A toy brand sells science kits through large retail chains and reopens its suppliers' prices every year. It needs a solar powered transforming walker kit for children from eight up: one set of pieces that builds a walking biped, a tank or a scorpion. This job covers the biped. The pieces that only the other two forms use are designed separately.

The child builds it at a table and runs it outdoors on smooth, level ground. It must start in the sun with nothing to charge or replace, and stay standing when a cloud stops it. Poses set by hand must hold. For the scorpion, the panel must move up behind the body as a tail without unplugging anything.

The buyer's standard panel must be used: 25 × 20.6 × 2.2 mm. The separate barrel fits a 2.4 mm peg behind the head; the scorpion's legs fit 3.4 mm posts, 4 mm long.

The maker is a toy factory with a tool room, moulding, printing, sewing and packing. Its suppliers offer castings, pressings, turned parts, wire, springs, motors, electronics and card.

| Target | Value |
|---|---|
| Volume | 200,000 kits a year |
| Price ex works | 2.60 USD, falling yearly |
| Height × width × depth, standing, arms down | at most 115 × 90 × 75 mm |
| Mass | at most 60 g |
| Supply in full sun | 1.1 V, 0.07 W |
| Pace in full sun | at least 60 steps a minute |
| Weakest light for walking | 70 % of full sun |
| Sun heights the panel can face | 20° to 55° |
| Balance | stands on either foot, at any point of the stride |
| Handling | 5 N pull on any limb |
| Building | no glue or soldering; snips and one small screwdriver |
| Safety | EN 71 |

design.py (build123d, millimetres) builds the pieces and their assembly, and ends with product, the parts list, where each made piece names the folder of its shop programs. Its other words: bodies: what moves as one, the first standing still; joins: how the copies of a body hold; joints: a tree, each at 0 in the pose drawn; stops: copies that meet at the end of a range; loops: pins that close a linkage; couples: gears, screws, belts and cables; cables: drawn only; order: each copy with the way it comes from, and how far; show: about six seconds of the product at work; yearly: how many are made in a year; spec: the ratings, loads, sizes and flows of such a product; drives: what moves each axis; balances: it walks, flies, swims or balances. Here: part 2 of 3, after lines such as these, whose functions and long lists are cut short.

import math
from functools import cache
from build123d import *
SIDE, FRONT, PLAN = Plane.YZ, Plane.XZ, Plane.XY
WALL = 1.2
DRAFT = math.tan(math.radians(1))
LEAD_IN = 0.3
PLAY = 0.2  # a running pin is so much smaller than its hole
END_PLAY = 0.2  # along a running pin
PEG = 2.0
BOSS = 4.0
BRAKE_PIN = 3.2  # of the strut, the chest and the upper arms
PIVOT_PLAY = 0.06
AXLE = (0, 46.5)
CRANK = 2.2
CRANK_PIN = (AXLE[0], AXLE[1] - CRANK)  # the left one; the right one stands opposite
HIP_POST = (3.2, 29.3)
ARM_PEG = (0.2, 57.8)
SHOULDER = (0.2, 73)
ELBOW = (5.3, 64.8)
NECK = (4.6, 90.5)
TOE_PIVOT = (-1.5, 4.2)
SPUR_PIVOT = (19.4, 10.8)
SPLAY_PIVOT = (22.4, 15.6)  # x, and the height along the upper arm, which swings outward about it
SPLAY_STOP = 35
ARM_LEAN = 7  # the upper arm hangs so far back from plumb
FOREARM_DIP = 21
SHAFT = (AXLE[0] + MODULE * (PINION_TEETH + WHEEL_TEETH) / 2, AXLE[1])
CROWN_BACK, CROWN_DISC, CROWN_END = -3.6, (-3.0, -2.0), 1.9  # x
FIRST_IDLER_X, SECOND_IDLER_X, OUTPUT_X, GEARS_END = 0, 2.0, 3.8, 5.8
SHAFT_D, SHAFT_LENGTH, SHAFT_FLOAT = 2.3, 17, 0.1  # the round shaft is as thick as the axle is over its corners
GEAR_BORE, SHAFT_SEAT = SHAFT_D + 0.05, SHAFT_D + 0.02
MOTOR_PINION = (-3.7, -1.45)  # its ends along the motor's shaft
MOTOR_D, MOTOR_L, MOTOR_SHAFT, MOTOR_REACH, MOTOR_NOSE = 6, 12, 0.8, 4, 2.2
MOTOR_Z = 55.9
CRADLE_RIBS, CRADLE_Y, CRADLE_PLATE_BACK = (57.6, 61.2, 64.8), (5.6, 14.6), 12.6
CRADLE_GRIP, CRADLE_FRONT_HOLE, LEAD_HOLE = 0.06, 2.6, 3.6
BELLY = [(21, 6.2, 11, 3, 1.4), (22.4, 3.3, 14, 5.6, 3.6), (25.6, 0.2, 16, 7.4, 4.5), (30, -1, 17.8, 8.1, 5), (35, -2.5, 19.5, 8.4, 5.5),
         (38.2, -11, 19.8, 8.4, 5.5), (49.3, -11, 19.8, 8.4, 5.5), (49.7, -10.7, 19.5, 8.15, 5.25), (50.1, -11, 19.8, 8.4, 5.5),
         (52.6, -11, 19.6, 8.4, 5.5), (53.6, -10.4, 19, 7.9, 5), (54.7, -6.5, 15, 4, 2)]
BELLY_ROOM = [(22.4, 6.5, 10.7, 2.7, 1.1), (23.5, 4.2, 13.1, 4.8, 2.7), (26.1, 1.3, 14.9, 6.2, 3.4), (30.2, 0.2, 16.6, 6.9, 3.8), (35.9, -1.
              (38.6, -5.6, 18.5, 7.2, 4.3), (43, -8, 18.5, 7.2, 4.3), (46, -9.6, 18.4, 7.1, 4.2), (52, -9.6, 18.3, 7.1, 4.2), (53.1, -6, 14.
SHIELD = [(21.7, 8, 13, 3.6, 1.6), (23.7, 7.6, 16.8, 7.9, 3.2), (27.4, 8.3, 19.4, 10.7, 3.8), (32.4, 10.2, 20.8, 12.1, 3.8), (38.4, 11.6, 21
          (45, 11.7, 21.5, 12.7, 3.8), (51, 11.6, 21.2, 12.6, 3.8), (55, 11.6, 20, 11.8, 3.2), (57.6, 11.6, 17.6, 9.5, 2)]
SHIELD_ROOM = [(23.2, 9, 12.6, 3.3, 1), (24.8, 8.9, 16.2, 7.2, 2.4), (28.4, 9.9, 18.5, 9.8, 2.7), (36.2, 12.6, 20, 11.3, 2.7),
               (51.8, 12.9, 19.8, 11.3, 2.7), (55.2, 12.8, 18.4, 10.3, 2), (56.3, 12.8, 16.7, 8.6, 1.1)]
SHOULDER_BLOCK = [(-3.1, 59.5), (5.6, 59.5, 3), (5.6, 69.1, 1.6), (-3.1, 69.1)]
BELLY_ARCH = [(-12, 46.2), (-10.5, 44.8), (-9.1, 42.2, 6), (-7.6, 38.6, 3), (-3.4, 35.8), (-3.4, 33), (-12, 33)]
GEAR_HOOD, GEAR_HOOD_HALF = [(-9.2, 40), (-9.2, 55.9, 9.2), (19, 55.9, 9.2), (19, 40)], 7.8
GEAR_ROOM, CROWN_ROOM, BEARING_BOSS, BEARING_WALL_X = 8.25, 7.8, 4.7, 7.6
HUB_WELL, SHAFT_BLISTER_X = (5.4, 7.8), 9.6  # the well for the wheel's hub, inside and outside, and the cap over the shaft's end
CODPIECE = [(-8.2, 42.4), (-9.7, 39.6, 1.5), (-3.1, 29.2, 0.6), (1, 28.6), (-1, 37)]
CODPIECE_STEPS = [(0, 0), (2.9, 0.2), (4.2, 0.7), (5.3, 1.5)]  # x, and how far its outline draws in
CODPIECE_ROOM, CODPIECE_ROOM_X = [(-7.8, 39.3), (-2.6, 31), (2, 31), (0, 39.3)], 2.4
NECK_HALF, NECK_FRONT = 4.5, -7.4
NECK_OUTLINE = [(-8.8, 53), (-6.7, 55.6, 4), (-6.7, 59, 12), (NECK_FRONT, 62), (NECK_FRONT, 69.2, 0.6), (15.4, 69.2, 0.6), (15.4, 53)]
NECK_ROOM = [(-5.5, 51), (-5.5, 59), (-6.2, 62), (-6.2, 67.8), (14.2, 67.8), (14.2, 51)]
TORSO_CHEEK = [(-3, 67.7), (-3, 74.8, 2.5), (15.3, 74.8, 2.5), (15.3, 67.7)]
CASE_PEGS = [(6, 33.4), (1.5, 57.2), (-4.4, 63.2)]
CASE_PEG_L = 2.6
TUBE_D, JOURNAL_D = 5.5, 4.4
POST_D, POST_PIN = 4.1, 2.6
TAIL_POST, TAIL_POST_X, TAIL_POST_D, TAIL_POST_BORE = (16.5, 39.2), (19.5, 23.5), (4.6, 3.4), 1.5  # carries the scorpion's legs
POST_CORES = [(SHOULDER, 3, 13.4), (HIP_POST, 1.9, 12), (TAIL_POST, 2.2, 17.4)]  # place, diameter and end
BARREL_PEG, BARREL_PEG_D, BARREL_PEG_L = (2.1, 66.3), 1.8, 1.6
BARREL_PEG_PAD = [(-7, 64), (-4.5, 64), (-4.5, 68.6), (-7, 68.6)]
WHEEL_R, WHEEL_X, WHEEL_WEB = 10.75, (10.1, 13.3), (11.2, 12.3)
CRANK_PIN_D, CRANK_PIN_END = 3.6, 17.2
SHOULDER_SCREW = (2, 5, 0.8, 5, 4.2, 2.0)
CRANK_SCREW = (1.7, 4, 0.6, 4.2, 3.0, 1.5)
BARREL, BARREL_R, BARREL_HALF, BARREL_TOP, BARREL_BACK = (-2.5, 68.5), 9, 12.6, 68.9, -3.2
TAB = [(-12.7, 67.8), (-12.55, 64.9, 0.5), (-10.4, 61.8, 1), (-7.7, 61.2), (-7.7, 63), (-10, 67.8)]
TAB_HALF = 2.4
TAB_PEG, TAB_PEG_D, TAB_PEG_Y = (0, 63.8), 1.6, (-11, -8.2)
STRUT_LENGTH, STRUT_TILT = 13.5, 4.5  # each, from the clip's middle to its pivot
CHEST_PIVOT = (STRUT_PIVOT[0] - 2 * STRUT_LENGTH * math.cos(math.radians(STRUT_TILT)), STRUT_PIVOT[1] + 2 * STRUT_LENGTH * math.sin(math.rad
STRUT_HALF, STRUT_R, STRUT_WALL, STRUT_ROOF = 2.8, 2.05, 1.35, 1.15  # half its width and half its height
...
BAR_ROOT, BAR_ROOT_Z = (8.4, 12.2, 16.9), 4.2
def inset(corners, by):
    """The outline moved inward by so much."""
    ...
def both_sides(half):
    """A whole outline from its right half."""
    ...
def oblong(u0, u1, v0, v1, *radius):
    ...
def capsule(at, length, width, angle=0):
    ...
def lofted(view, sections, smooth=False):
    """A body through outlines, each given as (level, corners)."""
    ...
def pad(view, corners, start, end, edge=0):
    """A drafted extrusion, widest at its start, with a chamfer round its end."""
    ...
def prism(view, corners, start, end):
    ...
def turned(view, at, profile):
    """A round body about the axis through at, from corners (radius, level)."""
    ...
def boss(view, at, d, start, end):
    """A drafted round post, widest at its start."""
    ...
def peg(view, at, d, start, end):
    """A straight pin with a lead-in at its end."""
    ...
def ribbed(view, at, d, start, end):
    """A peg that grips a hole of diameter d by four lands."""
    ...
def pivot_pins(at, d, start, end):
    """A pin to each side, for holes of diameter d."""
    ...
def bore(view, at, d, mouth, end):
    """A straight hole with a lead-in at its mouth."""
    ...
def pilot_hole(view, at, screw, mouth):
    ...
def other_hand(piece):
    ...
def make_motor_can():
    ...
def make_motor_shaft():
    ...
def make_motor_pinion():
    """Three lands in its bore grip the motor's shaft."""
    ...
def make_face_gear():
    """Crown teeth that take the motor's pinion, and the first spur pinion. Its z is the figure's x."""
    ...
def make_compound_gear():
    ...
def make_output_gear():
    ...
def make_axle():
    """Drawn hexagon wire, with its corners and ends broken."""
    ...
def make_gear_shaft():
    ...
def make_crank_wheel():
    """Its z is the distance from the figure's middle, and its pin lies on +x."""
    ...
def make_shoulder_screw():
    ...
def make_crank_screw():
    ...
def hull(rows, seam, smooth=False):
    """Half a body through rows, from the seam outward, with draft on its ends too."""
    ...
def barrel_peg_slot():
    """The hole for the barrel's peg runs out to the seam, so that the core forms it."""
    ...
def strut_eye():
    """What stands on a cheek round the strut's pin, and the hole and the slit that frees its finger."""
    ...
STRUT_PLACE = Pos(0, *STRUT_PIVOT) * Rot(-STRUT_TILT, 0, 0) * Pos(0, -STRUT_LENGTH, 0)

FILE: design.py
@cache
def gearbox_half(axle_boss, shaft_boss, pegged):
    """A half on +x. Its bosses reach in to axle_boss and shaft_boss, and set the gears' end play."""
    inner, journal_end, motor_top = NECK_HALF - WALL, BRACKET_X[1] + END_PLAY, MOTOR_Z + MOTOR_L
    eye, eye_room = strut_eye()
    under_clip = STRUT_PLACE * prism(SIDE, oblong(-CLIP_HALF, CLIP_HALF, -STRUT_R - CLIP_WALL, 0), -1, HINGE_X + 1)
    rooms = [hull(BELLY_ROOM, -0.5), hull(SHIELD_ROOM, -0.5), pad(SIDE, NECK_ROOM, -0.5, inner), pad(SIDE, inset(SHOULDER_BLOCK, WALL), 2, BARREL_HALF - WALL)]
    posts = [*(boss(SIDE, at, BOSS + 0.3, BARREL_HALF, -1) for at in CASE_PEGS), pad(SIDE, BARREL_PEG_PAD, NECK_HALF, -1)]
    can, nose, leads = (MOTOR_D - CRADLE_GRIP) / 2, CRADLE_FRONT_HOLE / 2, LEAD_HOLE / 2
    motor_room = [(0, MOTOR_Z - 1.3), (nose, MOTOR_Z - 1.3), (nose, MOTOR_Z), (can, MOTOR_Z), (can, motor_top), (leads, motor_top), (leads, 70), (0, 70)]
    with BuildPart() as half:
        # Skin
        add(hull(BELLY, 0))
        add(pad(SIDE, BELLY_ARCH, 10, -1), mode=Mode.SUBTRACT)
        add([hull(SHIELD, 0, True), pad(SIDE, SHOULDER_BLOCK, inner, BARREL_HALF, 0.4)])
        add(pad(SIDE, GEAR_HOOD, 0, GEAR_HOOD_HALF, 0.6) & prism(SIDE, oblong(-12, 22, 51, 57), -1, 9))
        add(lofted(SIDE, [(x, inset(CODPIECE, by)) for x, by in CODPIECE_STEPS]))
        add(pad(SIDE, NECK_OUTLINE, 0, NECK_HALF, 0.4))
        add(pad(SIDE, TORSO_CHEEK, inner, HINGE_X + WALL))
        add(pad(SIDE, oblong(STRUT_REST[1], 17, STRUT_BED - 0.08, 77), -0.1, HINGE_X), mode=Mode.SUBTRACT)
        add(pad(SIDE, oblong(*STRUT_REST, STRUT_BED - 0.5, STRUT_BED + 1.5), 0, CLIP_X - 0.2) - under_clip)
        add(eye)
        # Posts for the arm, the leg's fork and the scorpion's legs
        add(boss(SIDE, SHOULDER, TUBE_D, HINGE_X, LEVER_X[0] - END_PLAY / 2))
        add(boss(SIDE, SHOULDER, JOURNAL_D - PLAY, LEVER_X[0] - 1, journal_end))
        add(boss(SIDE, HIP_POST, POST_D, NECK_HALF, LINK_X[0] - END_PLAY))
        add(peg(SIDE, HIP_POST, POST_PIN - PLAY, LINK_X[0] - 1, LINK_X[1] - 0.1))
        add(boss(SIDE, TAIL_POST, TAIL_POST_D[0], NECK_HALF, TAIL_POST_X[0]))
        add(boss(SIDE, TAIL_POST, TAIL_POST_D[1], TAIL_POST_X[0] - 1, TAIL_POST_X[1]))
        # Hollows
        for room in rooms:
            add(room - posts, mode=Mode.SUBTRACT)
        add(boss(SIDE, AXLE, 2 * GEAR_ROOM + 0.2, -0.5, GEARS_END + 0.2), mode=Mode.SUBTRACT)
        add(boss(SIDE, SHAFT, 2 * GEAR_ROOM + 0.1, -0.5, OUTPUT_X + 0.2), mode=Mode.SUBTRACT)
        add(pad(SIDE, CODPIECE_ROOM, -0.5, CODPIECE_ROOM_X), mode=Mode.SUBTRACT)
        add([boss(SIDE, at, d, 2, end) for at, d, end in POST_CORES], mode=Mode.SUBTRACT)
        add(boss(SIDE, TAIL_POST, TAIL_POST_BORE, TAIL_POST_X[1] + 0.1, TAIL_POST_X[1] - 3), mode=Mode.SUBTRACT)
        add(pilot_hole(SIDE, SHOULDER, SHOULDER_SCREW, journal_end), mode=Mode.SUBTRACT)
        # Bearings: the axle bears only in the floor of the hub's well; the round shaft is seated a diameter deep or more
        add(boss(SIDE, AXLE, BEARING_BOSS, BEARING_WALL_X, axle_boss) - boss(SIDE, SHAFT, 2 * CROWN_ROOM, -0.5, GEARS_END - 1))
        add(boss(SIDE, AXLE, HUB_WELL[1], BEARING_WALL_X, GEARS_END + 0.2))
        add([boss(SIDE, SHAFT, BEARING_BOSS, BEARING_WALL_X, end) for end in (shaft_boss, SHAFT_BLISTER_X)])
        add([bore(SIDE, AXLE, GEAR_BORE, axle_boss, WHEEL_X[0]), bore(SIDE, SHAFT, SHAFT_SEAT, shaft_boss, SHAFT_LENGTH / 2 + SHAFT_FLOAT)], mode=Mode.SUBTRACT)
        add([boss(SIDE, AXLE, GEAR_BORE + 0.25, 0, GEARS_END - 0.1), boss(SIDE, AXLE, HUB_WELL[0], WHEEL_X[0], BEARING_WALL_X)], mode=Mode.SUBTRACT)
        # Motor cradle: a plate under its face, ribs round its can, and a stop over its rim
        add(pad(SIDE, oblong(CRADLE_Y[0], CRADLE_PLATE_BACK, MOTOR_Z - 1.1, MOTOR_Z + 0.3), NECK_HALF - 0.4, 0))
        for z0, z1 in (*((z - WALL / 2, z + WALL / 2) for z in CRADLE_RIBS), (motor_top, motor_top + 0.8)):
            add(pad(SIDE, oblong(*CRADLE_Y, z0, z1), inner + 0.3, 0))
        add(turned(PLAN, (0, SHAFT[0]), motor_room), mode=Mode.SUBTRACT)
        # Pegs and holes
        if pegged:
            add([ribbed(SIDE, at, PEG, 1, -CASE_PEG_L) for at in CASE_PEGS])
        else:
            add([bore(SIDE, at, PEG, 0, CASE_PEG_L + 0.4) for at in CASE_PEGS], mode=Mode.SUBTRACT)
        add(barrel_peg_slot(), mode=Mode.SUBTRACT)
        for room in eye_room:
            add(room, mode=Mode.SUBTRACT)
    return half.part


def make_left_gearbox():
    return gearbox_half(GEARS_END, GEARS_END, False)


def make_right_gearbox():
    return other_hand(gearbox_half(0.1 - FIRST_IDLER_X, 0.1 - CROWN_BACK, True))


def barrel_drum(radius, half):
    return turned(SIDE, BARREL, [(0, -half), (radius - 0.5, -half), (radius, 0.5 - half), (radius, half - 0.5), (radius - 0.5, half), (0, half)])


def make_barrel_cover():
    front, back = BARREL[0] - BARREL_R, BARREL_BACK + 0.1
    with BuildPart() as cover:
        add(barrel_drum(BARREL_R, BARREL_HALF + 1))
        add(pad(FRONT, oblong(-BARREL_HALF, BARREL_HALF, 55, BARREL_TOP), BARREL_BACK, front - 1), mode=Mode.INTERSECT)
        add(barrel_drum(BARREL_R - WALL, BARREL_HALF + 1) & pad(FRONT, oblong(WALL - BARREL_HALF, BARREL_HALF - WALL, 55, 71), back, front), mode=Mode.SUBTRACT)
        add(pad(FRONT, oblong(-NECK_HALF - PLAY, NECK_HALF + PLAY, 55, 71), back, NECK_FRONT - 0.1), mode=Mode.SUBTRACT)
        for at in both_sides([BARREL_PEG]):
            add(boss(FRONT, at, BARREL_PEG_D + 1, front + 1.1, NECK_FRONT))
            add(ribbed(FRONT, at, BARREL_PEG_D, NECK_FRONT - 0.6, NECK_FRONT + BARREL_PEG_L))
        add(bore(FRONT, TAB_PEG, TAB_PEG_D, front + 0.4, NECK_FRONT - 0.2), mode=Mode.SUBTRACT)
    return cover.part


def make_chest_tab():
    with BuildPart() as tab:
        add(lofted(SIDE, [(-TAB_HALF, inset(TAB, 0.25)), (0, TAB), (TAB_HALF, inset(TAB, 0.25))]))
        add(barrel_drum(BARREL_R, BARREL_HALF), mode=Mode.SUBTRACT)
        add(ribbed(FRONT, TAB_PEG, TAB_PEG_D, *TAB_PEG_Y))
    return tab.part


def strut(pin_end):
    """A channel along +y that is open underneath, so that the leads are laid in. A taper plugs into the clip, and two prongs carry its pins."""
    inner, plug, end = STRUT_HALF - STRUT_WALL, STRUT_R - CLIP_HALF * DRAFT, STRUT_LENGTH + STRUT_R
    outline = [(0, LEAD_IN - plug), (LEAD_IN, -plug), (CLIP_HALF, -STRUT_R), (end, -STRUT_R, STRUT_R - 0.05)]
    plan = [(STRUT_HALF - LEAD_IN, 0), (STRUT_HALF - (CLIP_HALF - 1) * DRAFT, 1), (STRUT_HALF, CLIP_HALF), (STRUT_HALF, end + 1)]
    leans = [(-STRUT_R - 1, 0.06), (0, 0), (STRUT_R + 1, 0.06)]
    with BuildPart() as channel:
        add(prism(SIDE, [*outline, *((y, -z, *r) for y, z, *r in reversed(outline))], -STRUT_HALF - 1, STRUT_HALF + 1))
        add(lofted(PLAN, [(z, inset(both_sides(plan), lean)) for z, lean in leans]), mode=Mode.INTERSECT)
        room = pad(PLAN, oblong(-inner, inner, -1, end + 1), -STRUT_R - 0.1, STRUT_R + 1)
        add(room - prism(SIDE, oblong(-2, STRUT_LENGTH - STRUT_PRONG, STRUT_R - STRUT_ROOF, STRUT_R + 2), -STRUT_HALF, STRUT_HALF), mode=Mode.SUBTRACT)
        for way in (1, -1):
            add(prism(PLAN, oblong(way * (STRUT_HALF - CLIP_BARB - 0.05), way * CLIP_X, CLIP_CATCH[0] - 0.03, CLIP_CATCH[1] + 0.1), -3, 3), mode=Mode.SUBTRACT)
            add(boss(SIDE, (STRUT_LENGTH, 0), 2 * STRUT_R - 0.1, way * (STRUT_HALF - 0.5), way * (HINGE_X - END_PLAY / 2)))
            add(peg(SIDE, (STRUT_LENGTH, 0), BRAKE_PIN, way * STRUT_HALF, way * pin_end))
    return channel.part


def make_lower_strut():
    return strut(EYE_X + LEAD_IN)


def make_upper_strut():
    return strut(JAW_X[1] + LEAD_IN)


def barb_channel(way):
    """The way through the clip by which the mould forms the back of a barb."""
    return lofted(FRONT, [(way * y, oblong(way * (STRUT_HALF - CLIP_BARB - 0.02), way * (WING_X + lean), -CLIP_WING / 2 - lean, CLIP_WING / 2 + lean))
                          for y, lean in ((-CLIP_HALF - 1, 0.16), (CLIP_CATCH[0], 0))])


def make_strut_clip():
    """Its roof and lips carry the bending across the joint, and its wings keep the struts in."""
    lean, (catch, tip), barb = CLIP_HALF * DRAFT, CLIP_CATCH, STRUT_HALF - CLIP_BARB
    wing = [(WING_X, CLIP_HALF - 0.5), (WING_X + CLIP_WING_T + 0.05, CLIP_HALF - 0.5), (WING_X + CLIP_WING_T - 0.05, tip), (WING_X, tip), (barb, catch + 0.4),
            (barb, catch), (WING_X, catch)]
    with BuildPart() as clip:
        for way in (1, -1):
            add(pad(FRONT, oblong(-CLIP_X, CLIP_X, -STRUT_R - CLIP_WALL, STRUT_R + CLIP_WALL, 0.6), 0, way * CLIP_HALF))
            add(pad(FRONT, oblong(-STRUT_HALF, STRUT_HALF, -STRUT_R, STRUT_R), way * CLIP_HALF, 0), mode=Mode.SUBTRACT)
            add(pad(FRONT, oblong(-CLIP_SLIT / 2, CLIP_SLIT / 2, -2 * STRUT_R, 0), way * CLIP_HALF, 0), mode=Mode.SUBTRACT)
            add(prism(PLAN, [(way * x, way * y) for x, y in wing], -CLIP_WING, CLIP_WING)
                & pad(FRONT, oblong(-2 * CLIP_X, 2 * CLIP_X, -CLIP_WING / 2, CLIP_WING / 2), way * (CLIP_HALF - 1), way * (tip + 1)))
        add([barb_channel(way) for way in (1, -1)], mode=Mode.SUBTRACT)
    return clip.part


# Chest and head

PANEL_PLACE = Pos(0, *PANEL_FOOT) * Rot(PANEL_TILT, 0, 0)


def rail_peg_holes(way):
    return [bore(SIDE, at, PEG, way * (RAIL_X[2] - 0.1), way * (RAIL_PAD_X - 0.2)) for at in RAIL_PEGS]


def hook_core(way):
    """The steel that reaches up between a pair of jaws and forms their hooks."""
    grip = BRAKE_PIN / 2 - JAW_PRELOAD + 0.01
    core = both_sides([(grip + 0.1, -7), (grip, 0), (grip, JAW_TOP / 2)])
    return Pos(0, *CHEST_PIVOT) * prism(SIDE, core, way * (JAW_X[0] - 0.11), way * (JAW_X[1] + 0.11))


def chest_hinge(way):
    """A saddle and a pair of jaws, and the window in the floor through which the mould forms their hooks."""
    r, place = BRAKE_PIN / 2, Pos(0, *CHEST_PIVOT)
    grip, seat, throat = r - JAW_PRELOAD, r + PIVOT_PLAY / 2, r - JAW_BARB
    ledge = math.sqrt(grip * grip - throat * throat)
    notch = both_sides([(seat, -seat, seat - 0.01), (seat + 0.02, 0.8), (seat + 0.3, 1.3)])
    gap = both_sides([(grip + 0.1, -7), (grip, 0), (throat, 0), (throat, ledge + 0.3), (grip + 0.3, JAW_TOP + 0.1)])
    ends = way * (JAW_X[0] - 0.1), way * (JAW_X[1] + 0.1)
    saddle = prism(SIDE, SADDLE, 0, way * EYE_X) & pad(PLAN, oblong(way * SADDLE_X[0], way * SADDLE_X[1], -8, 8), JAW_FOOT - 0.1, JAW_TOP)
    jaws = pad(PLAN, oblong(way * JAW_X[0], way * JAW_X[1], -grip - JAW_T - 0.07, grip + JAW_T + 0.07), JAW_FOOT, JAW_TOP)
    window = prism(SIDE, gap, *ends) + turned(SIDE, (0, 0), oblong(0, grip, *ends))
    return [place * (saddle - prism(SIDE, notch, 0, way * EYE_X)), place * jaws], place * window

def make_chest_frame():
    chamfer_x, nose, corner = CHEST_CORNER
    side, web = prism(SIDE, CHEST_SIDE, -CHEST_HALF - 1, CHEST_HALF + 1), prism(SIDE, CHEST_WEB, -RAIL_X[2], RAIL_X[2])
    between_walls = lofted(PLAN, [(h, oblong(-x, x, -40, 20)) for h, x in ((59, CHEST_INNER - 0.5), (93, CHEST_INNER - 0.1))])
    panel_room = PANEL_PLACE * prism(PLAN, oblong(-PANEL_W / 2 - PLAY, PANEL_W / 2 + PLAY, -0.1, PANEL_L + 5), 0, 10)
    seat = prism(SIDE, SEAT_SIDE, -RAIL_X[2], RAIL_X[2]) - panel_room
    strut_way = Pos(0, *CHEST_PIVOT) * Rot(-STRUT_TILT - CHEST_STOP, 0, 0) * prism(SIDE, oblong(2.5, 8, -STRUT_R, 8), -HINGE_X, HINGE_X)
    with BuildPart() as frame:
        add(side)
        add(lofted(PLAN, [(h, both_sides([(x - chamfer_x, nose), (x, corner), (x, 12)])) for h, x in CHEST_PLAN]), mode=Mode.INTERSECT)
        add(web & pad(PLAN, oblong(0.05 - RAIL_X[2], RAIL_X[2] - 0.05, -40, 20), 72, 92))
        add(prism(SIDE, CHEST_ROOM, -CHEST_HALF, CHEST_HALF) & between_walls, mode=Mode.SUBTRACT)
        add(prism(FRONT, both_sides([(LIP_HALF, LIP_TOP), (LIP_HALF + 0.8, 76)]), nose - 1, corner + 0.6), mode=Mode.SUBTRACT)
        for way in (1, -1):
            add([pad(PLAN, oblong(way * x0, way * x1, y0, y1), 68, 82) & seat for x0, x1, y0, y1 in SEAT_RIBS])
            bearers, window = chest_hinge(way)
            add(bearers)
            add(window, mode=Mode.SUBTRACT)
            add(prism(FRONT, [(way * x, z) for x, z in CHEST_FOOT], -2, 3) & pad(PLAN, oblong(-20, 20, *CHEST_FOOT_Y), CHEST_FOOT[0][1] - 0.1, 86))
            add(pad(PLAN, oblong(way * PANEL_STOP_X, way * (CHEST_INNER + 0.5), *PANEL_STOP_Y), 76.5, PANEL_STOP_TOP) & (side + web))
            add([prism(PLAN, oblong(way * x - CHEST_VENT_W / 2, way * x + CHEST_VENT_W / 2, *CHEST_VENT_Y, 0.4), 67, 73) for x in CHEST_VENTS], mode=Mode.SUBTRACT)
            for u, v in RAIL_PEGS:
                add(pad(PLAN, oblong(way * RAIL_PAD_X, way * (CHEST_INNER + 0.5), u - 2.2, u + 2.2, 0.6), v - 10, v + 5) & (side + web))
            add(rail_peg_holes(way), mode=Mode.SUBTRACT)
        add(strut_way, mode=Mode.SUBTRACT)
    return frame.part


@cache
def make_left_rail():
    wide, narrow, flange, outer = RAIL_X
    with BuildPart() as rail:
        add(pad(SIDE, RAIL, wide, outer, 0.6))
        add(prism(PLAN, [(wide - 1, -31), (narrow - 0.5, -31), (narrow, RAIL_NOTCH[0]), (wide, RAIL_NOTCH[1]), (wide - 1, RAIL_NOTCH[1])], 70, 90),
            mode=Mode.SUBTRACT)
        add([PANEL_PLACE * prism(PLAN, oblong(x, narrow + 0.5, y0, y1), PANEL_T + 0.1, PANEL_T + 1.1) for x, y0, y1 in RAIL_LEDGES])
        add(pad(SIDE, RAIL_ROOM, wide - 0.1, flange), mode=Mode.SUBTRACT)
        add(lofted(SIDE, RAIL_TAB))
        y, z, r = *NECK, RAIL_BOSS_R
        add(pad(SIDE, [(y - r, z - 1.9), (y + r, z - 0.9), (y + r, z + r, r - 0.2), (y - r, z + r, r - 0.2)], wide, RAIL_BOSS_X, 0.4))
        add(bore(SIDE, NECK, NECK_PIN, wide, RAIL_BOSS_X - 1), mode=Mode.SUBTRACT)
        add([ribbed(SIDE, at, PEG, flange + 0.3, RAIL_PAD_X + 0.3) for at in RAIL_PEGS])
    return rail.part


def make_right_rail():
    return other_hand(make_left_rail())


def panel_cells():
    return [oblong(-CELL_W / 2, CELL_W / 2, y, y + CELL_L) for y in (PANEL_L / 2 - CELL_GAP / 2 - CELL_L, PANEL_L / 2 + CELL_GAP / 2)]


def panel_conductors():
    lines = [prism(PLAN, oblong(-CELL_W / 2, CELL_W / 2, y - 0.07, y + 0.07), PANEL_T - 0.15, PANEL_T)
             for cell in panel_cells() for y in (cell[0][1] + CELL_L * (k + 0.5) / CELL_LINES for k in range(CELL_LINES))]
    lines += [prism(PLAN, oblong(x, x + BUS_BAR, y, y + CELL_L), PANEL_T - 0.15, PANEL_T) for (x, y), *_ in panel_cells()]
    return lines + [turned(PLAN, (x, PAD_AT[1]), oblong(0, PAD_R, 0, 0.1)) for x in (PAD_AT[0], -PAD_AT[0])]


def make_panel_board():
    with BuildPart() as board:
        add(prism(PLAN, oblong(-PANEL_W / 2, PANEL_W / 2, 0, PANEL_L, 1.2), 0, PANEL_T))
        fillet(board.edges().group_by(Axis.Z)[-1], 0.8)
        add([prism(PLAN, cell, PANEL_T - CELL_T, PANEL_T) for cell in panel_cells()] + panel_conductors()[-2:], mode=Mode.SUBTRACT)
    return board.part


def make_panel_cells():
    with BuildPart() as cells:
        add([prism(PLAN, cell, PANEL_T - CELL_T, PANEL_T) for cell in panel_cells()])
        add(panel_conductors(), mode=Mode.SUBTRACT)
    return cells.part


def make_panel_conductors():
    with BuildPart() as conductors:
        add(panel_conductors())
    return conductors.part


def head_loft(sections, smooth=False):
    return lofted(FRONT, [(y, both_sides(half)) for y, half in sections], smooth)


def ears(profile):
    return [turned(SIDE, (HEAD_SEAM, NECK[1]), [(c[0], way * c[1], *c[2:]) for c in profile]) for way in (1, -1)]


def behind_seam():
    return prism(SIDE, [(HEAD_SEAM, 80), (HEAD_SEAM, 92), (HEAD_SEAM - SEAM_LEAN, 103), (14, 103), (14, 80)], -11, 11)


def make_head_front():
    face, chin = both_sides(FACE), inset(both_sides(FACE), -CHIN_LIP)
    lining = [prism(SIDE, FOREHEAD_WALL, -FOREHEAD_HALF, FOREHEAD_HALF), *(boss(FRONT, at, BOSS + 0.5, -9, HEAD_JOINT) for at in HEAD_PEGS)]
    with BuildPart() as head:
        add([head_loft(HELMET, True), head_loft(BROW)])
        add(prism(PLAN, face, *FACE_Z))
        add(lofted(PLAN, [(CHIN_Z[0] - 0.2, face), (CHIN_Z[0] + 0.6, chin), (CHIN_Z[1] - 0.3, chin), (CHIN_Z[1] + 0.1, inset(face, 0.1))]))
        add(prism(PLAN, inset(face, -MASK_RISE), CHIN_Z[0], FACE_Z[1]) & pad(FRONT, both_sides(MASK), -3, -8))
        add([head_loft(NOSE), *ears(EAR)])
        add(prism(SIDE, [(HEAD_SEAM, CHIN_Z[0]), (HEAD_SEAM, 104), (-12, 104), (-12, CHIN_Z[0] + 0.5)], -11, 11), mode=Mode.INTERSECT)
        add([head_loft(FOREHEAD), behind_seam()], mode=Mode.SUBTRACT)
        add(head_loft(HELMET_ROOM) - lining, mode=Mode.SUBTRACT)
        add(ears(EAR_ROOM), mode=Mode.SUBTRACT)
        add(head_loft(FACE_ROOM), mode=Mode.SUBTRACT)
        add([bore(FRONT, at, PEG, HEAD_JOINT, HEAD_JOINT - HEAD_PEG_L - 0.4) for at in HEAD_PEGS], mode=Mode.SUBTRACT)
        add([boss(FRONT, at, PEG - 0.1, HEAD_JOINT - HEAD_PEG_L, -5.2) for at in HEAD_PEGS], mode=Mode.SUBTRACT)
    return head.part


def make_head_rear():
    with BuildPart() as head:
        add([head_loft(SKULL, True), *ears(EAR)])
        add([*ears(NECK_BOSS), boss(SIDE, NECK, NECK_PAD, RAIL_X[0] - 1, RAIL_X[0] + NECK_PRELOAD)])
        add(behind_seam(), mode=Mode.INTERSECT)
        add(pivot_pins(NECK, NECK_PIN, 8.5, RAIL_BOSS_X - 1.3))
        add(head_loft(SKULL_ROOM), mode=Mode.SUBTRACT)
        for at in HEAD_PEGS:
            add(boss(FRONT, at, 3.2, SKULL_BACK - 1.2, HEAD_JOINT))
            add(ribbed(FRONT, at, PEG, HEAD_JOINT + 1, HEAD_JOINT - HEAD_PEG_L))
        add(boss(FRONT, (0, NECK[1]), SOCKET_PEG + 2.8, SKULL_BACK - 1, SKULL_BACK - 3))
        add(bore(FRONT, (0, NECK[1]), SOCKET_PEG, SKULL_BACK, SKULL_BACK - 4), mode=Mode.SUBTRACT)
    return head.part


def make_gun_mount():
    """The block behind the head, on which the tank and the scorpion carry the barrel."""
    def about_neck(w, h):
        return oblong(-w / 2, w / 2, NECK[1] - h / 2, NECK[1] + h / 2, 0.6)
    with BuildPart() as mount:
        add(pad(FRONT, about_neck(*SOCKET_PLATE), SKULL_BACK, SOCKET_Y[0]))
        add(pad(FRONT, about_neck(*SOCKET_BLOCK), SOCKET_Y[0], SOCKET_Y[1], 0.4))
        add(peg(FRONT, (0, NECK[1]), 2.4, SOCKET_Y[1], SOCKET_Y[2]))
        add(ribbed(FRONT, (0, NECK[1]), SOCKET_PEG, SKULL_BACK, SKULL_BACK - 2.8))
        add(boss(FRONT, (0, NECK[1]), 1.25, SKULL_BACK - 3, SOCKET_Y[1] - 1), mode=Mode.SUBTRACT)
    return mount.part


# Arms

ELBOW_PLACE = Pos(0, *ELBOW)
ARM_PLACE = ELBOW_PLACE * Rot(ARM_LEAN, 0, 0)
FOREARM_PLACE = ELBOW_PLACE * Rot(FOREARM_DIP, 0, 0)
SHOULDER_PEG_SPOTS = [(SHOULDER[0] + y, SHOULDER[1] + z) for y, z in SHOULDER_PEGS]


def make_arm_lever():
    """About the shoulder's axis. The leg's peg runs in its slot."""
    slot = oblong(-ARM_PEG_D / 2, ARM_PEG_D / 2, LEVER_SLOT[0] - ARM_PEG_D / 2, LEVER_SLOT[1] + ARM_PEG_D / 2, ARM_PEG_D / 2 - 0.05)
    with BuildPart() as lever:
        add(turned(SIDE, (0, 0), [(0, LEVER_X[0]), (LEVER_R - WALL - 0.1, LEVER_X[0]), (LEVER_R - WALL, LEVER_SKIRT_X), (LEVER_R - 0.1, LEVER_SKIRT_X),
                                  (LEVER_R, LEVER_X[1]), (0, LEVER_X[1])]))
        add(pad(SIDE, both_sides(LEVER_TAIL), LEVER_X[1], LEVER_X[0], 0.3))
        add(lofted(SIDE, [(LEVER_X[0] - 0.1, inset(slot, -LEAD_IN)), (LEVER_X[0] + 0.25, slot), (LEVER_X[1] + 0.1, slot)]), mode=Mode.SUBTRACT)
        add(bore(SIDE, (0, 0), JOURNAL_D, LEVER_X[0], LEVER_X[1] + 1), mode=Mode.SUBTRACT)
        add([bore(SIDE, at, SHOULDER_PEG_D, LEVER_X[1], LEVER_X[0] + 1) for at in both_sides(SHOULDER_PEGS)], mode=Mode.SUBTRACT)
    return lever.part


@cache
def make_left_bracket():
    with BuildPart() as bracket:
        add(pad(SIDE, BRACKET, *BRACKET_X, 0.3))
        add(prism(PLAN, BRACKET_PLAN, 60, 85), mode=Mode.INTERSECT)
        add(pad(SIDE, BRACKET_TIP, BRACKET_X[0], BRACKET_TIP_X, 0.2))
        add(bore(SIDE, SHOULDER, JOURNAL_D, BRACKET_X[0], BRACKET_X[1] + 1), mode=Mode.SUBTRACT)
        add([bore(SIDE, at, SHOULDER_PEG_D, BRACKET_X[1], BRACKET_X[0] - 1) for at in SHOULDER_PEG_SPOTS], mode=Mode.SUBTRACT)
    return bracket.part


def make_right_bracket():
    return other_hand(make_left_bracket())


def dome(discs):
    with BuildPart() as body:
        loft([Pos(x, y, COVER_Z) * Rot(0, 0, -splay) * SIDE.location * Face(Wire.make_circle(r)) for x, y, r, splay in discs], ruled=True)
    return body.part


@cache
def make_left_shoulder_cover():
    """The upper arm hangs on a pin across the window in its groove, and its head stops against the window's top."""
    base, half, (x, z), (washer, head, height) = BRACKET_X[1], UPPER_ARM_HALF + PLAY / 2, SPLAY_PIVOT, SHOULDER_SCREW[3:]
    groove, backing = (oblong(-half, half, 2, GROOVE_TOP + over) for over in (0.1, 2))
    prong_way = oblong(-PRONG_HALF - 0.15, PRONG_HALF + 0.15, 2, GROOVE_WINDOW + 1)
    floor = [(GROOVE_X, 1), (32, 1), (32, GROOVE_TOP + 0.07), (STOP_X, GROOVE_TOP), (base - 2, GROOVE_TOP + 0.1), (base - 2, GROOVE_WINDOW - 0.1),
             (x, GROOVE_WINDOW), (GROOVE_X, GROOVE_WINDOW - 0.05)]
    slot = lofted(SIDE, [(base - 1, inset(groove, -0.1)), (x, groove), (31, inset(groove, -0.12))]) & prism(FRONT, floor, -3, 3)
    slot += pad(SIDE, prong_way, GROOVE_X + 0.1, ARM_X[0] - 0.2)
    lining = [pad(SIDE, inset(COVER_NOTCH, -WALL - 0.1), 30, base - 1), ARM_PLACE * pad(SIDE, inset(backing, -WALL - 0.1), 30, STOP_X - 0.3),
              ARM_PLACE * pad(SIDE, inset(oblong(-half, half, GROOVE_WINDOW - 0.8, z + 1.6), -WALL - 0.1), 30, PIN_WALL_X),
              boss(SIDE, SHOULDER, washer + 2 * WALL + 0.4, 30, base - 1), *(boss(SIDE, at, 3, 30, base - 1) for at in (*SHOULDER_PEG_SPOTS, COVER_PIN))]
    with BuildPart() as cover:
        add([dome(COVER_SHAPE), lofted(SIDE, COVER_JAW)])
        add(dome(COVER_ROOM) - lining, mode=Mode.SUBTRACT)
        add([pad(SIDE, COVER_NOTCH, 31, base - 1), ARM_PLACE * slot], mode=Mode.SUBTRACT)
        add([boss(SIDE, SHOULDER, d + 0.5, base - 0.1, base + deep) for d, deep in ((washer, 1.1), (head, height + 0.5))], mode=Mode.SUBTRACT)  # clears the screw
        add([ribbed(SIDE, at, SHOULDER_PEG_D, base + 1, LEVER_X[0] + 1.1) for at in SHOULDER_PEG_SPOTS])
        add(peg(SIDE, COVER_PIN, COVER_PIN_D, base + 1, COVER_PIN_X))
        add(ARM_PLACE * turned(FRONT, SPLAY_PIVOT, oblong(0, BRAKE_PIN / 2, -half - 0.5, half + 0.5)))
    return cover.part


def make_right_shoulder_cover():
    return other_hand(make_left_shoulder_cover())


def make_upper_arm():
    """A head that snaps on the cover's pin, and a long fork whose prongs spring outward against the forearm and brake the elbow."""
    half, (x, z), (inner, outer), r = UPPER_ARM_HALF + 0.05, SPLAY_PIVOT, ELBOW_GAP, BRAKE_PIN / 2
    grip, throat, seat = FINGER_PRELOAD - r, FINGER_BARB - r, r + PIVOT_PLAY / 2
    ledge = -math.sqrt(r * r - throat * throat) - 0.05
    mouth = [(-2, seat + 0.3), (-0.8, seat), (seat, seat, seat - 0.01), (seat, grip + FINGER_SLIT), (FINGER_ROOT, grip + FINGER_SLIT, 0.4),
             (FINGER_ROOT, grip, 0.4), (ledge, grip), (ledge, throat), (ledge - 0.1, throat), (-2, grip - 0.5)]
    pivot = Pos(x, 0, z)
    beyond_stop = pivot * Rot(0, SPLAY_STOP, 0) * prism(FRONT, oblong(0, 10, GROOVE_TOP - z, 10), -3, 3)
    with BuildPart() as arm:
        add([pad(FRONT, UPPER_ARM, 0, way * UPPER_ARM_HALF) for way in (1, -1)])
        add([prism(FRONT, oblong(ARM_X[0] - 1, GROOVE_X, -1, GROOVE_WINDOW + 0.1), way * PRONG_HALF, way * half) for way in (1, -1)], mode=Mode.SUBTRACT)
        add([pivot * prism(FRONT, mouth, -half, half), beyond_stop], mode=Mode.SUBTRACT)
        for back, face, proud, way in ((ARM_SLOT[0], inner, ELBOW_PRELOAD, -1), (ARM_SLOT[1], outer, 0, 1)):
            add(boss(SIDE, (0, 0), PRONG_EYE, back, face + way * proud))
            add(peg(SIDE, (0, 0), ELBOW_PIN - PIVOT_PLAY, face, face + way * ELBOW_PIN_L))
    return arm.part


@cache
def make_left_forearm():
    shouldered = [(x - by, y) for (x, y), by in zip(FOREARM_PLAN, FOREARM_SHOULDER)]
    with BuildPart() as forearm:
        add([pad(SIDE, FOREARM, FOREARM_SEAM, end) for end in (18, 33.4)])
        add(lofted(PLAN, [(-8, FOREARM_PLAN), (HAND_Z[1], FOREARM_PLAN), (0, shouldered), (5, shouldered)]), mode=Mode.INTERSECT)
        add(Pos(ELBOW_DISC_X, 0, 0) * Rot(0, 0, -ELBOW_TOE_IN) * turned(SIDE, (0, 0), ELBOW_DISC))
        add([pad(SIDE, ELBOW_FORK, FOREARM_SEAM - 1, ELBOW_GAP[1]), pad(SIDE, ELBOW_SLIT, 34, ELBOW_SLIT_X)], mode=Mode.SUBTRACT)
        add(pad(SIDE, FOREARM_CORING, 32, FOREARM_CORING_X), mode=Mode.SUBTRACT)
        for low, high, front, floor in FOREARM_POCKETS:
            add(lofted(SIDE, [(x, inset(oblong(y, POCKET_BACK, low, high), (x - POCKET_X[1]) * DRAFT)) for x, y in zip(POCKET_X, (front, front, floor))]),
                mode=Mode.SUBTRACT)
        add(bore(SIDE, (0, 0), ELBOW_PIN, ELBOW_GAP[1], ELBOW_GAP[1] + ELBOW_PIN_L + 0.15), mode=Mode.SUBTRACT)
        add([ribbed(SIDE, at, PEG, FOREARM_SEAM + 0.5, FOREARM_SEAM - CHEEK_PEG_L) for at in CHEEK_PEGS])
        add([turned(SIDE, at, oblong(0, PEG / 2, FOREARM_SEAM - 1, 33)) for at in HAND_PEGS], mode=Mode.SUBTRACT)
    return forearm.part


def make_right_forearm():
    return other_hand(make_left_forearm())


@cache
def make_left_forearm_cheek():
    outline = [*FOREARM[:4], (FOREARM_STEP + 0.1, FOREARM[-3][1]), *FOREARM[-3:]]
    with BuildPart() as cheek:
        add(pad(SIDE, outline, FOREARM_SEAM, 20))
        add(prism(PLAN, CHEEK_PLAN, -8, 5), mode=Mode.INTERSECT)
        add(pad(SIDE, ELBOW_FORK, FOREARM_SEAM + 1, ELBOW_GAP[0]), mode=Mode.SUBTRACT)
        add(bore(SIDE, (0, 0), ELBOW_PIN, ELBOW_GAP[0], 20), mode=Mode.SUBTRACT)
        add([bore(SIDE, at, PEG, FOREARM_SEAM, FOREARM_SEAM - CHEEK_PEG_L - 0.2) for at in CHEEK_PEGS], mode=Mode.SUBTRACT)
    return cheek.part


def make_right_forearm_cheek():
    return other_hand(make_left_forearm_cheek())


CAP_PLACE = Pos(*CAP_AT) * Rot(0, 0, -CAP_SPLAY) * Rot(-90, 0, 0)


@cache
def make_left_hand():
    def slab(outline, low, high, edge=0.0):
        return [pad(PLAN, outline, HAND_MID, high, edge), pad(PLAN, outline, HAND_MID, low, edge)]
    bottom, top = HAND_Z
    rod = Edge.make_three_point_arc(*((x, y, HAND_MID) for x, y in HAND_ROD))
    with BuildPart() as hand:
        add(slab(HAND_ARM, bottom, top, 0.25))
        add(slab(HAND_PALM, bottom + 0.1, top - 0.1))
        add(slab(HAND_FINGERS, bottom + 0.2, top - 0.2, 0.2))
        sweep(Plane(rod @ 0, z_dir=rod % 0).location * Face(Wire.make_circle(HAND_ROD_R)), rod)
        with Locations(rod @ 1):
            Sphere(HAND_ROD_R + 0.05)
        add(CAP_PLACE * ribbed(PLAN, (0, 0), CAP_PEG, -1, CAP_PEG_L))
        add(CAP_PLACE * turned(PLAN, (0, 0), oblong(0, CAP_NECK / 2, -1.4, 0)))
        add([ribbed(SIDE, at, PEG, x, FOREARM_SEAM - 0.8) for at, x in zip(HAND_PEGS, (30.8, 29.4))])
        add(pad(PLAN, HAND_POCKET, bottom - 0.1, top - WALL), mode=Mode.SUBTRACT)
    return hand.part


def make_right_hand():
    return other_hand(make_left_hand())


def make_end_cap():
    with BuildPart() as cap:
        add(turned(PLAN, (0, 0), CAP))
        add(bore(PLAN, (0, 0), CAP_PEG, 0, CAP_DEPTH), mode=Mode.SUBTRACT)
    return cap.part


# Legs

@cache
def make_left_leg_link():
    with BuildPart() as link:
        add(pad(SIDE, LINK, LINK_X[1], LINK_X[0]))
        add(pad(SIDE, HIP_BLOCK, LINK_X[1], THIGH_X[0]))
        add(peg(SIDE, ARM_PEG, ARM_PEG_D - PLAY, LINK_X[1] - 0.5, LEVER_X[1] - 0.1))
        add([ribbed(SIDE, at, PEG, THIGH_X[0] - 0.5, THIGH_X[1] + 0.2) for at in HIP_PEGS])
        add(bore(SIDE, CRANK_PIN, CRANK_PIN_D, LINK_X[0], THIGH_X[0]), mode=Mode.SUBTRACT)
        add(boss(SIDE, CRANK_PIN, CRANK_SCREW[3] + 0.5, THIGH_X[0] + 0.1, CRANK_PIN_END - 0.2), mode=Mode.SUBTRACT)
        add(boss(SIDE, HIP_PEGS[1], 1.7, LINK_X[0] - 0.1, THIGH_X[0] - 1.6), mode=Mode.SUBTRACT)  # cores out the block
    return link.part


def make_right_leg_link():
    return other_hand(make_left_leg_link())


@cache
def make_left_thigh():
    with BuildPart() as thigh:
        add(pad(SIDE, THIGH, *THIGH_X, 0.2))
        add(pad(SIDE, THIGH_KNOB, THIGH_X[1] - 0.3, THIGH_KNOB_X, 0.6))
        add(pad(SIDE, THIGH_RECESS, THIGH_KNOB_X + 0.1, THIGH_X[1] - 0.6), mode=Mode.SUBTRACT)
        add([pad(SIDE, oblong(*notch, THIGH_NOTCH_Z, 48), THIGH_KNOB_X + 0.1, THIGH_X[0] - 0.1) for notch in THIGH_NOTCHES], mode=Mode.SUBTRACT)
        add([bore(SIDE, at, PEG, THIGH_X[0], THIGH_X[1] + 0.4) for at in HIP_PEGS], mode=Mode.SUBTRACT)
        add([bore(SIDE, at, PEG, THIGH_X[1], THIGH_X[0] - 1) for at in THIGH_PEGS], mode=Mode.SUBTRACT)
    return thigh.part


def make_right_thigh():
    return other_hand(make_left_thigh())

def ankle(end):
    """The block under a shin half, from the seam out to end, with the roll that the toe hugs."""
    edge = end - math.copysign(0.5, end - SHIN_SEAM)
    return [pad(SIDE, ANKLE, SHIN_SEAM, end), turned(SIDE, ANKLE_ROLL, [(0, SHIN_SEAM), (ANKLE_R, SHIN_SEAM), (ANKLE_R - 0.15, edge), (ANKLE_R - 0.6, end),
                                                (0, end)])]


def ankle_room(end):
    """Its hollow, and the slot that takes the toe's pin from below."""
    way, (y, z), r = math.copysign(1, end - SHIN_SEAM), TOE_PIVOT, TOE_PIN / 2
    slot = [(y + u, *rest) for u, *rest in both_sides([(r + LEAD_IN, ANKLE_Z - 0.2), (r, ANKLE_Z + 0.4), (r, z + r, r - 0.01)])]
    return [pad(SIDE, ANKLE_ROOM, SHIN_SEAM - 0.1 * way, min(end - way * WALL, SHIN_ROOM[2][0] - 0.2)),
            boss(SIDE, ANKLE_ROLL, 2 * (ANKLE_R - WALL), SHIN_SEAM - 0.1 * way, end - way * (WALL + 0.1)),
            prism(SIDE, slot, SHIN_SEAM - way, end + way * 0.05)]


def knee_pocket(way):
    return lofted(SIDE, [(SHIN_SEAM + way * x, corners) for x, corners in KNEE_POCKET])


@cache
def make_left_outer_shin():
    socket_r, (socket_floor, socket_end) = SHIN_SOCKET_D[1] / 2, SHIN_SOCKET_X
    posts = [boss(SIDE, at, PEG + 1.4, 31, SHIN_SEAM - 0.2) for at in THIGH_PEGS + SHIN_PEGS]
    with BuildPart() as shin:
        add(lofted(SIDE, [(SHIN_SEAM, SHIN), *SHIN_FACETS]))
        add(pad(SIDE, KNEE, SHIN_SEAM, KNEE_X[1], 0.6))
        add(lofted(SIDE, [(SHIN_SEAM, BAND), (SHIN_FACETS[0][0], inset(BAND, 0.1)), (BAND_X, BAND_SIDE)]))
        add(ankle(ANKLE_X[1]))
        add(turned(SIDE, SHIN_SOCKET, [(0, 28), (socket_r + 0.1, 28), (socket_r, socket_end, 0.5), (0, socket_end)]))
        add([pad(SIDE, SPUR_LUG, SPUR_EYE[1], SPUR_EYE[1] + 1.8, 0.3), pad(SIDE, SPUR_STOP, SPUR_EYE[1], SHIN_SEAM)])
        add(peg(SIDE, SPUR_PIVOT, TOE_PIN - PIVOT_PLAY, SPUR_EYE[1] + 0.5, SPUR_EYE[0] + 0.2))
        for room in (lofted(SIDE, SHIN_ROOM), pad(SIDE, KNEE_ROOM, SHIN_SEAM - 0.1, KNEE_X[1] - 1.3), *ankle_room(ANKLE_X[1])):
            add(room - posts, mode=Mode.SUBTRACT)
        add(knee_pocket(1), mode=Mode.SUBTRACT)
        for k in range(VENTS):
            add(pad(SIDE, capsule((SHIN_VENT[0] + k * VENT_STEP[0], SHIN_VENT[1] + k * VENT_STEP[1]), *VENT_SIZE, VENT_DIP), 31, VENT_X), mode=Mode.SUBTRACT)
        add(boss(SIDE, SHIN_SOCKET, SHIN_SOCKET_D[0], socket_end + 0.1, socket_floor), mode=Mode.SUBTRACT)
        add([ribbed(SIDE, at, PEG, SHIN_SEAM + 0.5, SHIN_INNER + 0.2 if at in THIGH_PEGS else SHIN_SEAM - 1.8) for at in THIGH_PEGS + SHIN_PEGS])
        add([ribbed(PLAN, at, PEG, ANKLE_Z + 0.5, ANKLE_Z - SOLE_PEG_L) for at in SOLE_PEGS])
    return shin.part


def make_right_outer_shin():
    return other_hand(make_left_outer_shin())


@cache
def make_left_inner_shin():
    with BuildPart() as shin:
        add(pad(SIDE, SHIN, SHIN_SEAM, SHIN_INNER, 0.4))
        add(pad(SIDE, KNEE, SHIN_SEAM, KNEE_X[0], 0.6))
        add(pad(SIDE, BAND, SHIN_SEAM, SHIN_INNER + 0.1, 0.3))
        add([*ankle(ANKLE_X[0]), pad(SIDE, SPUR_LUG, SHIN_SEAM, SHIN_SEAM - SPUR_LEAF, 0.3)])
        add(pad(SIDE, SPUR_PAD, SHIN_SEAM, SPUR_EYE[0] + SPUR_PRELOAD))
        add([pad(SIDE, SHIN_ROOM[0][1], SHIN_SEAM + 0.1, THIGH_X[0] - 0.1), pad(SIDE, KNEE_ROOM, SHIN_SEAM + 0.1, KNEE_X[0] + 1.3)], mode=Mode.SUBTRACT)
        add(ankle_room(ANKLE_X[0]), mode=Mode.SUBTRACT)
        add(knee_pocket(-1), mode=Mode.SUBTRACT)
        add(pad(SIDE, THIGH_WAY, SHIN_SEAM + 0.1, THIGH_X[0] - 0.1), mode=Mode.SUBTRACT)
        for at in SHIN_PEGS:
            add(boss(SIDE, at, BOSS, ANKLE_X[0] + 0.1, SHIN_SEAM))
            add(bore(SIDE, at, PEG, SHIN_SEAM, SHIN_SEAM - 2.1), mode=Mode.SUBTRACT)
        add([bore(SIDE, at, PEG, THIGH_X[0] - 0.1, SHIN_INNER - 1) for at in THIGH_PEGS], mode=Mode.SUBTRACT)
        add([bore(SIDE, at, PEG, SHIN_INNER, THIGH_X[0]) for at in PLATE_PEGS], mode=Mode.SUBTRACT)
    return shin.part


def make_right_inner_shin():
    return other_hand(make_left_inner_shin())


@cache
def make_left_side_plate():
    with BuildPart() as plate:
        add(pad(SIDE, PLATE, PLATE_X[1], PLATE_X[0], 0.5))
        add([pad(SIDE, window, PLATE_X[0] - 0.1, PLATE_X[1] + 0.1) for window in PLATE_WINDOWS], mode=Mode.SUBTRACT)
        add([pad(SIDE, capsule(at, *PLATE_RIB_SIZE, 6), PLATE_X[0] + 0.5, PLATE_X[0] - 0.7, 0.3) for at in PLATE_RIBS])
        add([ribbed(SIDE, at, PEG, PLATE_X[1] - 0.5, THIGH_X[0] - 0.1) for at in PLATE_PEGS])
    return plate.part


def make_right_side_plate():
    return other_hand(make_left_side_plate())


@cache
def make_left_spur():
    with BuildPart() as spur:
        add(pad(SIDE, SPUR, SPUR_EYE[0] - 0.1, 35))
        add(pad(SIDE, SPUR_HEEL, SPUR_EYE[0] - 0.05, SPUR_EYE[1] - 0.05))
        add(prism(PLAN, SPUR_PLAN, 2, 16), mode=Mode.INTERSECT)
        add([Pos(*SPUR_BEND) * Rot(0, 0, -CLAW_SPLAY) * pad(SIDE, SPUR_CLAW, 0, way * CLAW_HALF, CLAW_BEVEL) for way in (1, -1)])
        add(bore(SIDE, SPUR_PIVOT, TOE_PIN, SPUR_EYE[1], SPUR_EYE[0] - 1), mode=Mode.SUBTRACT)
    return spur.part


def make_right_spur():
    return other_hand(make_left_spur())


def toe_loft(sections, smooth=False):
    return lofted(PLAN, [(z, both_sides([*half, (half[-1][0], back)])) for z, half, back in sections], smooth)


def make_toe():
    """About its own middle plane."""
    half = (ANKLE_X[1] - ANKLE_X[0]) / 2
    cheek = half + PIVOT_PLAY
    leans = [(-1, 0.09), (TOE_PIVOT[1], 0), (11, 0.08)]
    with BuildPart() as toe:
        add(pad(PLAN, both_sides(TOE_PLAN), 0, 8))
        add(prism(SIDE, TOE_SIDE, -8, 8), mode=Mode.INTERSECT)
        add(toe_loft(TOE_DOME, True))
        add([prism(SIDE, TOE_CROWN, -8, 8), toe_loft(TOE_ROOM)], mode=Mode.SUBTRACT)
        add(lofted(PLAN, [(z, oblong(-cheek - lean, cheek + lean, TOE_BACK - lean, 3)) for z, lean in leans]), mode=Mode.SUBTRACT)
        add(pad(PLAN, oblong(-2, 2, *TOE_REST), 8.4, ANKLE_Z))  # rests on the sole's tongue
        add(turned(PLAN, TOE_NOTCH, oblong(0, TOE_NOTCH_R, TOE_NOTCH_Z, 11)), mode=Mode.SUBTRACT)
        add([turned(SIDE, TOE_PIVOT, [(0, way * (cheek + 0.4)), (TOE_PAD / 2 + 0.4, way * (cheek + 0.4)), (TOE_PAD / 2 - LEAD_IN, way * grip), (0, way * grip)])
             for way, grip in ((1, half - TOE_PRELOAD), (-1, half))])
        add(pivot_pins(TOE_PIVOT, TOE_PIN, cheek + 0.4, cheek - 1.7))
    return toe.part


def bar_tongue(which):
    """The outline of a bar's tongue, from its first peg to beyond its second."""
    (_, first), (x, second), (past, edge) = BAR_PEGS[which], SOLE_HOLES[which], BAR_TONGUE
    return oblong(x - past, edge, first, second + math.copysign(past, second - first), 0.5)


@cache
def make_left_sole():
    with BuildPart() as sole:
        add(pad(PLAN, SOLE, 0, ANKLE_Z, 0.3))
        add(pad(PLAN, HEEL, 0, ANKLE_Z - 0.1, 0.3))
        add(lofted(PLAN, HEEL_CAP))
        add(pad(PLAN, SOLE_BLOCK, 0, SOLE_BLOCK_Z, 0.3) & prism(SIDE, SOLE_BLOCK_SIDE, 9, 17))
        add(pad(PLAN, oblong(*SOLE_BRIDGE), 0, ANKLE_Z - 0.2))
        for which, ((x, y), way) in enumerate(zip(BAR_PEGS, (1, -1))):
            add(pad(PLAN, inset(bar_tongue(which), -0.15), -0.1, LUG_Z), mode=Mode.SUBTRACT)
            add([boss(PLAN, (x, y), 2 * RING_R, LUG_Z, ANKLE_Z + 0.2), pad(PLAN, oblong(x - 2, x - 2 + RING_WEB, y, y + way * 4), LUG_Z, ANKLE_Z - 0.1)])
        add([bore(PLAN, at, PEG, LUG_Z, SOLE_BLOCK_Z) for at in BAR_PEGS + SOLE_HOLES], mode=Mode.SUBTRACT)
        add([pad(PLAN, pocket, -0.1, ANKLE_Z - 1.3) for pocket in SOLE_POCKETS], mode=Mode.SUBTRACT)
        add([boss(PLAN, at, SOLE_HOLE_D, SOLE_BLOCK_Z + 0.1, SOLE_HOLE_Z) for at in SOLE_HOLES], mode=Mode.SUBTRACT)
        add(pad(PLAN, oblong(*SOLE_NOTCH), -0.1, 1.8), mode=Mode.SUBTRACT)
        add([bore(PLAN, at, PEG, ANKLE_Z, -1) for at in SOLE_PEGS], mode=Mode.SUBTRACT)
    return sole.part


def make_right_sole():
    return other_hand(make_left_sole())


def balance_bar(which):
    """A bar that reaches past the figure's middle, on an arm that goes under the sole. Two pegs clock it, and the floor pushes them home."""
    y, height, tip, (x, ring) = BAR_Y[which], BAR_HEIGHT[which], BAR_TIP[which], BAR_PEGS[which]
    way, (rise, crest, root) = math.copysign(1, ring - y), BAR_ROOT
    outer, inner = (y, y + BAR_WIDTH) if way > 0 else (y + BAR_WIDTH, y)
    hump_plan = [(rise - 0.5, outer + way * 0.1), (root - 0.05, outer + way * 0.1), (root - 0.05, inner + way * 0.6), (crest, inner + way * 0.6),
                 (rise - 0.5, inner - way * 0.1)]
    hump_front = [(rise - 1, -1), (rise - 1, height - 0.9), (crest, BAR_ROOT_Z, 2), (root + 1, BAR_ROOT_Z - 0.8), (root + 1, -1)]
    with BuildPart() as bar:
        add(pad(PLAN, [(tip, outer, 0.6), (root, outer), (root, inner), (tip, inner, 0.6)], 0, height, BAR_CHAMFER))
        add(pad(PLAN, hump_plan, 0, BAR_ROOT_Z + 0.5) & prism(FRONT, hump_front, y - 4, y + 6))
        add(pad(PLAN, oblong(x - 1.7, root - 0.1, inner - way * 0.5, ring), 0, ANKLE_Z))
        add(boss(PLAN, (x, ring), 2 * RING_R + PLAY, ANKLE_Z + 0.5, LUG_Z), mode=Mode.SUBTRACT)
        add([boss(PLAN, (x, ring), 2 * RING_R, 0, LUG_Z), pad(PLAN, bar_tongue(which), 0, LUG_Z)])
        add([ribbed(PLAN, at, PEG, 0.5, top) for at, top in (((x, ring), ANKLE_Z), (SOLE_HOLES[which], SOLE_HOLE_Z))])
    return bar.part


def make_left_front_bar():
    return balance_bar(0)


def make_right_front_bar():
    return other_hand(balance_bar(0))


def make_left_rear_bar():
    return balance_bar(1)


def make_right_rear_bar():
    return other_hand(balance_bar(1))


def across(at, x=0.0, way=1, turn=0.0):
    """The place of a round piece whose z runs along way * x, through at."""
    return Pos(way * x, *at) * Location(Plane((0, 0, 0), x_dir=(0, 1, 0), z_dir=(way, 0, 0))) * Rot(0, 0, turn)


if __name__ == "__main__":
    here, lifted, about = Location(), Pos(0, 0, 2 * CRANK), Rot(0, 0, 180)
    motor_place = Pos(0, SHAFT[0], MOTOR_Z) * Rot(180, 0, 0)
    right_cap = Pos(-CAP_AT[0], *CAP_AT[1:]) * Rot(0, 0, CAP_SPLAY) * Rot(-90, 0, 0)
    compound, wheel, lever, upper_arm, cap, toe = make_compound_gear(), make_crank_wheel(), make_arm_lever(), make_upper_arm(), make_end_cap(), make_toe()
    shoulder_screw, crank_screw = make_shoulder_screw(), make_crank_screw()
    assembly = Compound(children=[
        here * make_left_gearbox(),  # Left gearbox-1
        here * make_right_gearbox(),  # Right gearbox-1
        motor_place * make_motor_can(),  # Motor can-1
        motor_place * make_motor_shaft(),  # Motor shaft-1
        Pos(0, SHAFT[0], MOTOR_Z + MOTOR_PINION[0]) * make_motor_pinion(),  # Motor pinion-1
        across(SHAFT) * make_gear_shaft(),  # Gear shaft-1
        across(SHAFT) * make_face_gear(),  # Face gear-1
        across(AXLE, FIRST_IDLER_X) * compound,  # Compound gear-1
        across(SHAFT, SECOND_IDLER_X) * compound,  # Compound gear-2
        across(AXLE, OUTPUT_X) * make_output_gear(),  # Output gear-1
        across(AXLE) * make_axle(),  # Axle-1
        across(AXLE, turn=-90) * wheel,  # Crank wheel-1
        across(AXLE, way=-1, turn=-90) * wheel,  # Crank wheel-2
        across(CRANK_PIN, CRANK_PIN_END) * crank_screw,  # Crank screw-1
        lifted * across(CRANK_PIN, CRANK_PIN_END, -1) * crank_screw,  # Crank screw-2
        here * make_barrel_cover(),  # Barrel cover-1
        here * make_chest_tab(),  # Chest tab-1
        STRUT_PLACE * make_lower_strut(),  # Lower strut-1
        STRUT_PLACE * about * make_upper_strut(),  # Upper strut-1
        STRUT_PLACE * make_strut_clip(),  # Strut clip-1
        here * make_chest_frame(),  # Chest frame-1
        here * make_left_rail(),  # Left rail-1
        here * make_right_rail(),  # Right rail-1
        PANEL_PLACE * make_panel_board(),  # Panel board-1
        PANEL_PLACE * make_panel_cells(),  # Panel cells-1
        PANEL_PLACE * make_panel_conductors(),  # Panel conductors-1
        here * make_head_front(),  # Head front-1
        here * make_head_rear(),  # Head rear-1
        here * make_gun_mount(),  # Gun mount-1
        Pos(0, *SHOULDER) * lever,  # Arm lever-1
        Pos(0, *SHOULDER) * about * lever,  # Arm lever-2
        here * make_left_bracket(),  # Left bracket-1
        here * make_right_bracket(),  # Right bracket-1
        across(SHOULDER, BRACKET_X[1] + END_PLAY) * shoulder_screw,  # Shoulder screw-1
        across(SHOULDER, BRACKET_X[1] + END_PLAY, -1) * shoulder_screw,  # Shoulder screw-2
        here * make_left_shoulder_cover(),  # Left shoulder cover-1
        here * make_right_shoulder_cover(),  # Right shoulder cover-1
        ARM_PLACE * upper_arm,  # Upper arm-1
        ARM_PLACE * about * upper_arm,  # Upper arm-2
        FOREARM_PLACE * make_left_forearm(),  # Left forearm-1
        FOREARM_PLACE * make_right_forearm(),  # Right forearm-1
        FOREARM_PLACE * make_left_forearm_cheek(),  # Left forearm cheek-1
        FOREARM_PLACE * make_right_forearm_cheek(),  # Right forearm cheek-1
        FOREARM_PLACE * make_left_hand(),  # Left hand-1
        FOREARM_PLACE * make_right_hand(),  # Right hand-1
        FOREARM_PLACE * CAP_PLACE * cap,  # End cap-1
        FOREARM_PLACE * right_cap * cap,  # End cap-2
        here * make_left_leg_link(),  # Left leg link-1
        lifted * make_right_leg_link(),  # Right leg link-1
        here * make_left_thigh(),  # Left thigh-1
        lifted * make_right_thigh(),  # Right thigh-1
        here * make_left_outer_shin(),  # Left outer shin-1
        lifted * make_right_outer_shin(),  # Right outer shin-1
        here * make_left_inner_shin(),  # Left inner shin-1
        lifted * make_right_inner_shin(),  # Right inner shin-1
        here * make_left_side_plate(),  # Left side plate-1
        lifted * make_right_side_plate(),  # Right side plate-1
        here * make_left_spur(),  # Left spur-1
        lifted * make_right_spur(),  # Right spur-1
        Pos(TOE_X, 0, 0) * toe,  # Toe-1
        lifted * Pos(-TOE_X, 0, 0) * toe,  # Toe-2
        here * make_left_sole(),  # Left sole-1
        lifted * make_right_sole(),  # Right sole-1
        here * make_left_front_bar(),  # Left front bar-1
        lifted * make_right_front_bar(),  # Right front bar-1
        here * make_left_rear_bar(),  # Left rear bar-1
        lifted * make_right_rear_bar(),  # Right rear bar-1
    ])

BLUE, WHITE = "#4a68dc plastic", "#e4e4e6 plastic"
MOTOR = "coreless motor 6 x 12, shaft 0.8, wound for 1.1 V 60 mA, 9000 rpm"
PANEL = "small solar panel 1.1 V 0.07 W, 25 x 20.6 x 2.2, epoxy"


def handed(*names):
    return [f"{side} {name}" for name in names for side in ("Left", "Right")]


def made(names, material, finish):
    return {name: {"folder": name.lower().replace(" ", "_"), "material": material, "finish": finish} for name in names}


def screw(d, length, pitch, *_):
    return {"bought": f"washer head tapping screw for plastics {d} x {length}", "material": "steel, nickel plated", "finish": "nickel",
            "threads": [{"male": True, "d": d, "pitch": -pitch, "from": [0, 0, 0], "to": [0, 0, -length]}]}


def hinge(name, on, moves, at, x=0.0, **more):
    return {"name": name, "type": "hinge", "on": on, "moves": moves, "at": [x, *at], "axis": [1, 0, 0], **more}
